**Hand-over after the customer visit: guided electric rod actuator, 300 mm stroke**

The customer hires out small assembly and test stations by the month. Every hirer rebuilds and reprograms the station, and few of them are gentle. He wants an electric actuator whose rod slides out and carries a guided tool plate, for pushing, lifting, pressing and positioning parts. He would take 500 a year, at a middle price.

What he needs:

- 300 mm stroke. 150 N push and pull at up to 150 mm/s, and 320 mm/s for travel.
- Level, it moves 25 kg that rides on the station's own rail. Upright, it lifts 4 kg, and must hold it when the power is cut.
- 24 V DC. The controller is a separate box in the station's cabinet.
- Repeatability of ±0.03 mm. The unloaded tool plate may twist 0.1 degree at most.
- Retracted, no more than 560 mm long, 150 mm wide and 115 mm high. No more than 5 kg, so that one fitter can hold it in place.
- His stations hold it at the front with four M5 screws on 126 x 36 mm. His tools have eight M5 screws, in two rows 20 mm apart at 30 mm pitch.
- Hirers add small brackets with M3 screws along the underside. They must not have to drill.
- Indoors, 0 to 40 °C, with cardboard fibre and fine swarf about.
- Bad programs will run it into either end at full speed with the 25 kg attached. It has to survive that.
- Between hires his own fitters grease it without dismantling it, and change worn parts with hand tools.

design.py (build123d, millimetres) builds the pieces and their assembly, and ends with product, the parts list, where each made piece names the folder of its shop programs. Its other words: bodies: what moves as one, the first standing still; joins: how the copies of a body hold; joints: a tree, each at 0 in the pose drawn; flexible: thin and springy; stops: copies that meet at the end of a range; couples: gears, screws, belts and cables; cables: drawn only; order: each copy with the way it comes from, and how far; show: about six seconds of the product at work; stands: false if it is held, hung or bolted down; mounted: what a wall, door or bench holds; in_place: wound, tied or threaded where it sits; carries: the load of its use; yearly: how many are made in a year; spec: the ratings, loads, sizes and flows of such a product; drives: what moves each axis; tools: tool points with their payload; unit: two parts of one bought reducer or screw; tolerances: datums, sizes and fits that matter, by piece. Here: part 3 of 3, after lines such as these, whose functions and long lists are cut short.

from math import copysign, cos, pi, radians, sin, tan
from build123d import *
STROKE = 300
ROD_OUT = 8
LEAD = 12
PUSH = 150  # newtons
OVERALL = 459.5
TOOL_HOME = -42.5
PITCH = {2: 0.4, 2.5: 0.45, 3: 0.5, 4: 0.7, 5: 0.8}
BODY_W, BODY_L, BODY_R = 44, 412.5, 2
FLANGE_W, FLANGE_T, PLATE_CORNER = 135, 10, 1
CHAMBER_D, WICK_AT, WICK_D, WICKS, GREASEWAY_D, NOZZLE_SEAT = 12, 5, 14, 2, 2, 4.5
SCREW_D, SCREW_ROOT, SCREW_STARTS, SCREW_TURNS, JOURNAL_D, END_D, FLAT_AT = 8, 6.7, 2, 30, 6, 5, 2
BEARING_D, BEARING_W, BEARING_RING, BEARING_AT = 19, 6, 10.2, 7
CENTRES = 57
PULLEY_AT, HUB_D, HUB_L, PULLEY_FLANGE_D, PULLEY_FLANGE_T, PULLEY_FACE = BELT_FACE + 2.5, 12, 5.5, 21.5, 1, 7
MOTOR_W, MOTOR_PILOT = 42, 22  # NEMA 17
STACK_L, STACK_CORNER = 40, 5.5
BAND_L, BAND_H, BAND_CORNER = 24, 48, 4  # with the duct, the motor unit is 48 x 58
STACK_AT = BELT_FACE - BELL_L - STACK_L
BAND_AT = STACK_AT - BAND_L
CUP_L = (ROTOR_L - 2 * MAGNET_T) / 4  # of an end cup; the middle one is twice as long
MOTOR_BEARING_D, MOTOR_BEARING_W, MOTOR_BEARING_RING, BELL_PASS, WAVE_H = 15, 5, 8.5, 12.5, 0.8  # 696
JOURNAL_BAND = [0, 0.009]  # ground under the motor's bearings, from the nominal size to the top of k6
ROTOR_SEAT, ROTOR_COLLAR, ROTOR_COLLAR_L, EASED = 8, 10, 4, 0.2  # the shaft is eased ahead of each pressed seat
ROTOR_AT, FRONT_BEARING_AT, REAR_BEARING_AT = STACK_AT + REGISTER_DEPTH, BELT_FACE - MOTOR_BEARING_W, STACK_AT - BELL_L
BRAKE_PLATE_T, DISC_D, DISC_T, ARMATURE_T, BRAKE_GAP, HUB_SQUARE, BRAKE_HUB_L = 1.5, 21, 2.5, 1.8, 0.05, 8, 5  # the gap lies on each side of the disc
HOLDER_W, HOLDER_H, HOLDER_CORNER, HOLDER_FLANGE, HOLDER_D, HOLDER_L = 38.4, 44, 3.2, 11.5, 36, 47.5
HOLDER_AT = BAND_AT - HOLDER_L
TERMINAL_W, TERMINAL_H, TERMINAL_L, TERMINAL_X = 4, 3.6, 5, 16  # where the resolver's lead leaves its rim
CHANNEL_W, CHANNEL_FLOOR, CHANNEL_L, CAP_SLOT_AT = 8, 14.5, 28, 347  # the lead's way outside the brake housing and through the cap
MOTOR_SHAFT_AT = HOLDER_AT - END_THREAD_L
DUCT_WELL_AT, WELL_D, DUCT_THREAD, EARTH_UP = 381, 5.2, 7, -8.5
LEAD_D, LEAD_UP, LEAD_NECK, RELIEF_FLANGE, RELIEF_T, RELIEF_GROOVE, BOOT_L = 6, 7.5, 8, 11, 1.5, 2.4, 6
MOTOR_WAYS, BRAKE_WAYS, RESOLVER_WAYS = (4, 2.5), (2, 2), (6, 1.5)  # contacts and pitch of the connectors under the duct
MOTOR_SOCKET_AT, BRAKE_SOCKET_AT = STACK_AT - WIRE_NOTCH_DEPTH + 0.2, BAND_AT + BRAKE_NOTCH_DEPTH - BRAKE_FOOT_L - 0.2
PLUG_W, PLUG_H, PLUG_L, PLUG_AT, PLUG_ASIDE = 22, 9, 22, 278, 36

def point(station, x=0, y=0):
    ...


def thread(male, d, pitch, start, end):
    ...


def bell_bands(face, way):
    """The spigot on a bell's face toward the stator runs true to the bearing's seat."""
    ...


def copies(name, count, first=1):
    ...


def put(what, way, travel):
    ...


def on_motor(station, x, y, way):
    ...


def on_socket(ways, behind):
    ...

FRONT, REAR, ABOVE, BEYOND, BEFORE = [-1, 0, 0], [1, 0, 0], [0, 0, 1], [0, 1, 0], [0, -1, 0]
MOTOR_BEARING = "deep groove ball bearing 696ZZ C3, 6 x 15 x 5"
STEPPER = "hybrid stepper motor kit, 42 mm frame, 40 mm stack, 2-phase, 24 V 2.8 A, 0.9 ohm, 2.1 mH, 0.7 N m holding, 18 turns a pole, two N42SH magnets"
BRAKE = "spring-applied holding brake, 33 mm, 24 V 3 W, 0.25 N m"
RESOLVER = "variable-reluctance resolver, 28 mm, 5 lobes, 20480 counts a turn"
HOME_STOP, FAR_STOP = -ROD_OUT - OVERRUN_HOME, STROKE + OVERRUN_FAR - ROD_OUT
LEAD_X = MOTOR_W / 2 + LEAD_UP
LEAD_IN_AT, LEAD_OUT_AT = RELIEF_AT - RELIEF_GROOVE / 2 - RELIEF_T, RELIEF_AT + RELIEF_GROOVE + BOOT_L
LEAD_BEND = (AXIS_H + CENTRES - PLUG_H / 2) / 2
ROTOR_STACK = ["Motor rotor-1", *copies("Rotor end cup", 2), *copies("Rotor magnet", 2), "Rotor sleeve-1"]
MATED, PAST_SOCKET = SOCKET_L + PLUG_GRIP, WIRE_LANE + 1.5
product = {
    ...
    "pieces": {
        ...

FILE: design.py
        "Rotor sleeve": {"bought": STEPPER, "material": "stainless steel 303", "finish": "stainless steel", "grams": 13},
        "Motor bearing inner": {"bought": MOTOR_BEARING, "material": "steel", "finish": "steel", "grams": 1.5},
        "Motor bearing outer": {"bought": MOTOR_BEARING, "material": "steel", "finish": "steel", "grams": 2.4},
        "Wave spring": {"bought": "wave spring washer for a 15 mm bearing, 20 N", "material": "spring steel", "finish": "blackened steel", "grams": 0.1, "flexible": True},
        "Brake": {"bought": BRAKE, "material": "steel", "finish": "zinc steel", "grams": 78},
        "Brake coil": {"bought": BRAKE, "material": "copper", "finish": "copper", "grams": 17},
        "Brake armature": {"bought": BRAKE, "material": "steel", "finish": "steel", "grams": 10},
        "Brake disc": {"bought": BRAKE, "material": "bakelite", "finish": "brown plastic", "grams": 2},
        "Brake hub": {"bought": BRAKE, "material": "steel", "finish": "steel", "grams": 5, "threads": [thread(False, 3, PITCH[3], [0, HUB_D / 2, BRAKE_HUB_L / 2], [0, END_D / 2, BRAKE_HUB_L / 2])]},
        "Resolver stator": {"bought": RESOLVER, "material": "steel", "finish": "steel", "grams": 20},
        "Resolver winding": {"bought": RESOLVER, "material": "copper", "finish": "copper", "grams": 6},
        "Resolver rotor": {"bought": RESOLVER, "material": "steel", "finish": "steel", "grams": 6},
        "Strain relief": {"bought": "strain relief grommet, moulded onto the 6 mm lead", "material": "rubber", "finish": "black rubber", "grams": 1},
        "Motor socket": {"bought": STEPPER, "material": "PA6", "finish": "white plastic", "grams": 0.7},
        "Brake socket": {"bought": BRAKE, "material": "PA6", "finish": "white plastic", "grams": 0.4},
        "Resolver socket": {"bought": "keyed socket with mounting peg, 6 way, 1.5 mm pitch, 1 A a contact", "material": "PA6", "finish": "white plastic", "grams": 0.4},
        "Motor plug": {"bought": "keyed latching plug, 4 way, 2.5 mm pitch, 3 A a contact", "material": "PA6", "finish": "white plastic", "grams": 0.6},
        "Brake plug": {"bought": "keyed latching plug, 2 way, 2 mm pitch, 2 A a contact", "material": "PA6", "finish": "white plastic", "grams": 0.2},
        "Resolver plug": {"bought": "keyed latching plug, 6 way, 1.5 mm pitch, 1 A a contact", "material": "PA6", "finish": "white plastic", "grams": 0.3},
        "Lead plug": {"bought": "keyed latching plug, 16 way, 2.5 mm pitch, 3 A a contact", "material": "PA6", "finish": "black plastic", "grams": 6},
        "Earth lug": {"bought": "crimp ring terminal M2.5, 0.5 mm2", "material": "copper", "finish": "tin", "grams": 0.3},
        "Square nut": {"bought": "square nut DIN 562 M3", "material": "steel", "finish": "zinc steel", "grams": 0.3},
        "Dowel": {"bought": "ISO2338 3x8"},
        "E-clip": {"bought": "DIN6799 4"},
        "Rod nut": {"bought": "ISO4032 M10x1.25"},  # both nuts have a fine pitch, with the outside of ISO 4032
        "Locknut, thread lock": {"bought": "ISO4032 M6x0.75"},
        "Resolver nut, thread lock": {"bought": "ISO4032 M3"},
        "Set screw, thread lock": {"bought": "ISO4026 M3x4"},
        "Clamp hole plug, thread lock": {"bought": "ISO4026 M4x4", "finish": "zinc steel"},
        "Flange screw": {"bought": "ISO4762 M4x20", "finish": "zinc steel"},
        "Housing screw": {"bought": "ISO4762 M4x20", "finish": "zinc steel"},
        "Bushing screw, thread lock": {"bought": "ISO4762 M4x8", "finish": "zinc steel"},
        "Shaft screw": {"bought": "ISO4762 M5x16", "finish": "zinc steel"},
        "Nut screw, thread lock": {"bought": "ISO4762 M3x16"},
        "Belt housing screw": {"bought": "ISO4762 M3x10"},
        "Motor screw": {"bought": "ISO4762 M3x10"},
        "Tie bolt": {"bought": "motor through bolt M3 x 80, socket head", "material": "steel", "finish": "blackened steel", "grams": 4.9, "threads": [thread(True, 3, PITCH[3], -62, -80)]},
        "Brake screw, thread lock": {"bought": "ISO4762 M2.5x25"},
        "Cover screw": {"bought": "ISO4762 M2.5x8"},
        "Duct screw": {"bought": "ISO4762 M2.5x8"},
        "Resolver screw": {"bought": "ISO4762 M2x6"},
        "Cap screw": {"bought": "ISO7045 M2.5x6", "finish": "zinc steel"},
        "Earth screw": {"bought": "ISO7045 M2.5x6"},
        "Duct front screw": {"bought": "TAPPING 2.2x6.5", "finish": "zinc steel"},
    },
    "bodies": {
        "frame": ["Body-1"],
        "rod": ["Tool plate-1", "Rod nut-1", *copies("Guide shaft", 2), *copies("Shaft screw", 2), "Rod tip-1", "Rod-1", "Front bumper-1", "Nut carrier-1", *copies("Wear shoe", 2), "Ball nut-1",
                *copies("Lubricator felt", WICKS), "Lubricator case-1", *copies("Nut screw, thread lock", 4), "Rear bumper-1"],
        # The tip bush floats on its journal, and may turn or stand with the rod
        "screw": ["Ball screw-1", "Tip bush-1", "E-clip-1", *copies("Bearing spacer", 2), *copies("Screw bearing inner", 2), "Locknut, thread lock-1", "Pulley-1", "Set screw, thread lock-1"],
        "rotor": ["Motor shaft-1", *ROTOR_STACK, *copies("Motor bearing inner", 2), "Pulley-2", *copies("Set screw, thread lock", 2, 2), "Brake hub-1", "Brake disc-1", "Resolver rotor-1", "Resolver nut, thread lock-1"],
    },
    "joins": [
        ["Rod housing-1", "Guide flange-1", "press"], ["Rod bush-1", "Rod housing-1", "press"], ["Snap ring-1", "Rod housing-1", "snap"], ["Grease plug-1", "Body-1", "snap"],
        *[[f"Ball bushing-{k}", f"Bushing flange-{k}", "press"] for k in (1, 2)], ["Screw seal-1", "Bearing housing-1", "press"], ["Screw seal-2", "Bearing retainer-1", "press"],
        ["Resolver socket-1", "Motor rear bell-1", "press"], *[[f"{branch} plug-1", f"{branch} socket-1", "snap"] for branch in ("Motor", "Brake", "Resolver")],
        ["Dowel-1", "Body-1", "press"], ["Dowel-2", "Body-1", "press"], ["Dowel-3", "Bearing housing-1", "press"],
        *[[nut, "Body-1", "rests"] for nut in copies("Square nut", 6)], *[[stopper, "Body-1", "press"] for stopper in copies("Slot stopper", 2)],
        *[[shoe, "Nut carrier-1", "press"] for shoe in copies("Wear shoe", 2)],  # in use the body's tracks shut them in
        ["Front bumper-1", "Nut carrier-1", "glue"], ["Rear bumper-1", "Lubricator case-1", "glue"], ["E-clip-1", "Ball screw-1", "snap"],
        ["Rotor sleeve-1", "Motor shaft-1", "press"],  # on the knurl
        *[[inner, "Motor shaft-1", "press"] for inner in copies("Motor bearing inner", 2)],
    ],
    "joints": [
        {"name": "rod", "type": "slide", "on": "frame", "moves": "rod", "at": point(0), "axis": FRONT, "range": [HOME_STOP, FAR_STOP]},
        {"name": "screw", "type": "hinge", "on": "frame", "moves": "screw", "at": point(BODY_L + BEARING_AT + BEARING_W), "axis": REAR},
        {"name": "motor", "type": "hinge", "on": "frame", "moves": "rotor", "at": point(STACK_AT + STACK_L / 2, 0, CENTRES), "axis": REAR},
    ],
    # The controller uses 300 mm; the bumpers lie 5 mm behind home and 7 mm past the stroke's end.
    "stops": [{"joint": "rod", "at": HOME_STOP, "between": ["Rear bumper-1", "Bearing housing-1"]}, {"joint": "rod", "at": FAR_STOP, "between": ["Front bumper-1", "Rod housing-1"]}],
    "couples": [
        {"follows": "screw", "drive": "rod", "ratio": 360 / LEAD, "between": ["Ball screw-1", "Ball nut-1"], "unit": True},
        {"follows": "motor", "drive": "screw", "between": ["Pulley-2", "Pulley-1"], "belt": "Belt-1"},
    ],
    # With 2.8 A at the crest of each phase the motor gives 0.7 / 1.41 = 0.49 N m at every angle. Less 0.03 N m of its own drag, the belt at 97 %, 0.02 N m for seals, felts and bearings,
    # the screw at 90 % and 10 N for the scraper, that is 193 N; 150 N takes 2.3 A. On 24 V it keeps 180 N to 150 mm/s and 150 N to 180 mm/s, and has 72 N at 320 mm/s, where the upright load asks 53 N.
    # The belt then pulls 49 N at most, of the 120 N that it bears, and its slack span keeps 5 N.
    "drives": [{"joint": "rod", "by": ["Motor stator-1", "Motor rotor-1"], "rated": PUSH, "peak": 180, "speed": 320, "brake": True}],
    # 25 kg is the level rating, with the load's weight on an outside guide; upright it lifts 4 kg
    "tools": [{"on": "Tool plate-1", "at": point(TOOL_HOME - ROD_OUT), "payload_kg": 25}],
    # The controller is a box of its own; everything reaches it through the lead's 16-way plug, and it limits each rail's current.
    # Motor rail, 24 V, 2.8 A at the crest of each phase: the controller's two bridges, four 0.3 mm2 cores, the motor plug, to the winding.
    # Brake rail, 24 V 0.13 A: the controller's brake output, two cores, the brake plug, to the brake's coil.
    # Resolver, 5 V a.c. 30 mA: the controller's exciter and its sine and cosine inputs, three shielded pairs, the resolver plug, and the resolver's own lead.
    # Earth, for screening: one core and the shields, to the lug on the rear bell, through the bare thread of its screw.
    # The stop button's safety relay, outside, cuts the motor and brake rails, and the brake closes.
    # The lead is one harness: its cores run on unbroken past the strain relief, as four sleeved branches.
    "cables": [
        {"d": LEAD_D, "finish": "black rubber", "through": [
            on_motor(LEAD_IN_AT, LEAD_X, 0, REAR), on_motor(LEAD_OUT_AT, LEAD_X, 0, REAR), on_motor(LEAD_OUT_AT + LEAD_BEND, (LEAD_X + PLUG_ASIDE) / 2, -LEAD_BEND, [0, 0, -1]),
            on_motor(LEAD_OUT_AT, PLUG_ASIDE, -2 * LEAD_BEND, FRONT), on_motor(PLUG_AT + PLUG_L, PLUG_ASIDE, -2 * LEAD_BEND, FRONT)]},
        {"d": 3, "finish": "red plastic", "through": [on_socket(MOTOR_WAYS, MATED), on_motor(LEAD_IN_AT, LEAD_X - 1.4, 0, REAR)]},
        {"d": 1.6, "finish": "yellow plastic", "through": [
            on_socket(BRAKE_WAYS, MATED), on_motor(MOTOR_SOCKET_AT, LEAD_X - 2, -PAST_SOCKET, REAR), on_motor(MOTOR_SOCKET_AT + MATED, LEAD_X, -PAST_SOCKET, REAR), on_motor(LEAD_IN_AT, LEAD_X + 1.6, -0.9, REAR)]},
        {"d": 2.4, "finish": "grey plastic", "through": [
            on_motor(HOLDER_AT + TERMINAL_L, TERMINAL_X, 0, REAR), on_motor(CAP_SLOT_AT - CHANNEL_W, TERMINAL_X, 0, REAR), on_motor(BAND_AT - HOLDER_FLANGE, MOTOR_W / 2 + 1.8, 2, [1, 0.2, 0.5]), on_socket(RESOLVER_WAYS, 0)]},
        {"d": 2.4, "finish": "grey plastic", "through": [
            on_socket(RESOLVER_WAYS, MATED), on_motor(MOTOR_SOCKET_AT, MOTOR_W / 2 + 3, PAST_SOCKET, REAR), on_motor(MOTOR_SOCKET_AT + MATED, MOTOR_W / 2 + 5, PAST_SOCKET, REAR), on_motor(LEAD_IN_AT, LEAD_X + 0.8, 1.6, REAR)]},
        {"d": 1.4, "finish": "green plastic", "through": [
            on_motor(DUCT_WELL_AT + 9, MOTOR_W / 2 + 1.3, EARTH_UP, REAR), on_motor(MOTOR_SOCKET_AT + MATED, MOTOR_W / 2 + 2, EARTH_UP, REAR), on_motor(LEAD_IN_AT, LEAD_X + 0.2, -2.2, REAR)]},
    ],
    "order": [
        {"group": "retainer unit", "steps": [{"put": ["Bearing retainer-1"]}, put("Screw seal-2", FRONT, 6)]},
        {"group": "bearing unit", "steps": [
            {"put": ["Bearing housing-1"]}, put("Dowel-3", REAR, 10), put("Clamp hole plug, thread lock-1", BEYOND, 10), put("Clamp hole plug, thread lock-2", BEFORE, 10), put("Breather-1", BEYOND, 10),
            put("Screw seal-1", REAR, 30), put(["Screw bearing inner-1", "Screw bearing outer-1"], REAR, 25), put(["Screw bearing inner-2", "Screw bearing outer-2"], REAR, 20), put("@retainer unit", REAR, 14)]},
        {"group": "lubricator unit", "steps": [{"put": ["Lubricator case-1"]}, *[put(felt, FRONT, 15) for felt in copies("Lubricator felt", WICKS)[::-1]]]},
        # The bearings slide onto their journal; the locknut is tightened to 2 N m against the flats at the screw's free end, before the rod covers them.
        # Rod and tip are each tightened against the rod's flats, before the front bumper covers those.
        {"group": "rod unit", "steps": [
            {"put": ["Ball screw-1", "Ball nut-1"]}, put("Nut carrier-1", FRONT, 360), put("@lubricator unit", REAR, 85), put(copies("Nut screw, thread lock", 4), REAR, 90), put("Rear bumper-1", REAR, 75),
            put("Bearing spacer-1", REAR, 45), put("@bearing unit", REAR, 55), put("Bearing spacer-2", REAR, 30), put("Locknut, thread lock-1", REAR, 25), put("Pulley-1", REAR, 20), put("Set screw, thread lock-1", ABOVE, 12),
            put("Tip bush-1", FRONT, 20), put("E-clip-1", BEFORE, 12), put("Rod-1", FRONT, 330), put("Rod tip-1", FRONT, 18), put("Front bumper-1", FRONT, 385), put("Wear shoe-1", BEYOND, 12), put("Wear shoe-2", BEFORE, 12)]},
        {"group": "flange unit", "steps": [
            {"put": ["Guide flange-1"]}, put("Rod housing-1", REAR, 15), put("Rod bush-1", FRONT, 35), put("Scraper felt-1", FRONT, 15), put("Scraper-1", FRONT, 12), put("Snap ring-1", FRONT, 8),
            *[put([f"Ball bushing-{k}", f"Bushing flange-{k}"], FRONT, 60) for k in (1, 2)], put(copies("Bushing screw, thread lock", 8), FRONT, 15)]},
        {"group": "rotor unit", "steps": [
            {"put": ["Motor shaft-1"]}, put(ROTOR_STACK, FRONT, 120),
            put(["Motor bearing inner-1", "Motor bearing outer-1"], REAR, 28), put(["Motor bearing inner-2", "Motor bearing outer-2"], FRONT, 75)]},

        # Phasing: with direct current in one phase of the winding, the rotor is clicked on to the tooth where the resolver's sine output is least;
        # the resolver's stator is turned in its slots until that is nil, and its screws are tightened.
        {"group": "motor unit", "steps": [
            {"put": ["Motor front bell-1"]}, put(["Motor stator-1", "Motor winding-1", "Motor socket-1"], FRONT, 15), put("@rotor unit", FRONT, 80), put("Wave spring-1", FRONT, 70), put("Motor rear bell-1", FRONT, 80),
            put(["Brake-1", "Brake coil-1", "Brake armature-1", "Brake disc-1", "Brake socket-1"], FRONT, 70), put(copies("Brake screw, thread lock", 3), FRONT, 70), put("Brake hub-1", FRONT, 50), put("Set screw, thread lock-3", ABOVE, 20),
            put("Brake housing-1", FRONT, 55), put(copies("Tie bolt", 4), FRONT, 120), put("Resolver rotor-1", FRONT, 12), put("Resolver nut, thread lock-1", FRONT, 8), put(["Resolver stator-1", "Resolver winding-1"], FRONT, 18),
            put(copies("Resolver screw", 2), FRONT, 12), put("Resolver socket-1", BEYOND, 10), put("Resolver cap-1", FRONT, 60), put(copies("Cap screw", 2), BEFORE, 12),
            put("Earth lug-1", BEYOND, 10), put("Earth screw-1", BEYOND, 12), put("Motor plug-1", REAR, 7), put("Brake plug-1", REAR, 6), put("Resolver plug-1", REAR, 7),
            put("Strain relief-1", BEYOND, 15), put("Cable duct-1", BEYOND, 25), put("Duct screw-1", BEYOND, 25),
            put(copies("Duct front screw", 2), FRONT, 45), put("Pulley-2", REAR, 20), put("Set screw, thread lock-2", ABOVE, 20)]},
        {"put": ["Body-1"]}, put("Dowel-1", FRONT, 10), put("Dowel-2", REAR, 10), put(copies("Square nut", 6), FRONT, 370), put(copies("Slot stopper", 2), FRONT, 12),
        put("@rod unit", REAR, 470), put(copies("Housing screw", 4), REAR, 45), put("Grease plug-1", BEYOND, 10),
        put("@flange unit", FRONT, 100), put(copies("Flange screw", 4), FRONT, 35),
        put(copies("Guide shaft", 2), FRONT, 375), put("Tool plate-1", FRONT, 25), put("Rod nut-1", FRONT, 16), put(copies("Shaft screw", 2), FRONT, 25),
        put("Belt housing-1", REAR, 22), put(copies("Belt housing screw", 4), REAR, 25),
        # The endless belt is slipped over the flanges with the motor slid down
        # A force gauge at the motor plate's eye then pulls with 60 N beyond the motor's weight, 30 N a span (390 Hz when plucked), while the four screws are tightened.
        put("@motor unit", FRONT, 22), put("Motor plate-1", REAR, 18), put(copies("Motor screw", 4), REAR, 25), {"put": ["Belt-1"], "in_place": "wound"},
        put("Belt cover-1", REAR, 12), put(copies("Cover screw", 3), REAR, 18), put("Lead plug-1", BEYOND, 30),  # the plug comes on the lead, with the strain relief
    ],
    "show": [
        {"move": {"rod": -ROD_OUT}, "seconds": 0.4}, {"move": {"rod": STROKE - ROD_OUT}, "seconds": 1.6}, {"move": {"rod": STROKE / 2}, "seconds": 0.9},
        {"move": {"rod": STROKE - 50}, "seconds": 0.8}, {"move": {"rod": -ROD_OUT}, "seconds": 1.5}, {"move": {"rod": 0}, "seconds": 0.4},
    ],
    "tolerances": {  # what keeps the motor's rotor clear of its stator
        "Motor front bell": bell_bands(0, -1), "Motor rear bell": bell_bands(BAND_L, 1),
        "Motor shaft": {"general": "ISO 2768-mK", "features": [{"at": [0, ROTOR_SEAT / 2, ROTOR_AT + CUP_L - MOTOR_SHAFT_AT], "size": "h6"},
                        *[{"at": [0, JOURNAL_D / 2, station + MOTOR_BEARING_W / 2 - MOTOR_SHAFT_AT], "size": JOURNAL_BAND} for station in (FRONT_BEARING_AT, REAR_BEARING_AT)]]},
    },
    "carries": [{"on": ["Tool plate-1"], "newtons": PUSH, "way": REAR}],
    "stands": False,
    "mounted": ["Guide flange-1", "Body-1"],
    "spec": {
        "grams": 4100,
        "size": [OVERALL - TOOL_HOME + ROD_OUT, FLANGE_W, None],
        "volts": 24,
        "celsius": [0, 40],
        "mates": [["Motor front bell-1", "NEMA 17"]],
        "loads": [{"on": "Tool plate-1", "newtons": PUSH, "way": REAR}, {"on": "Tool plate-1", "newtons": PUSH, "way": FRONT}],
    },
}
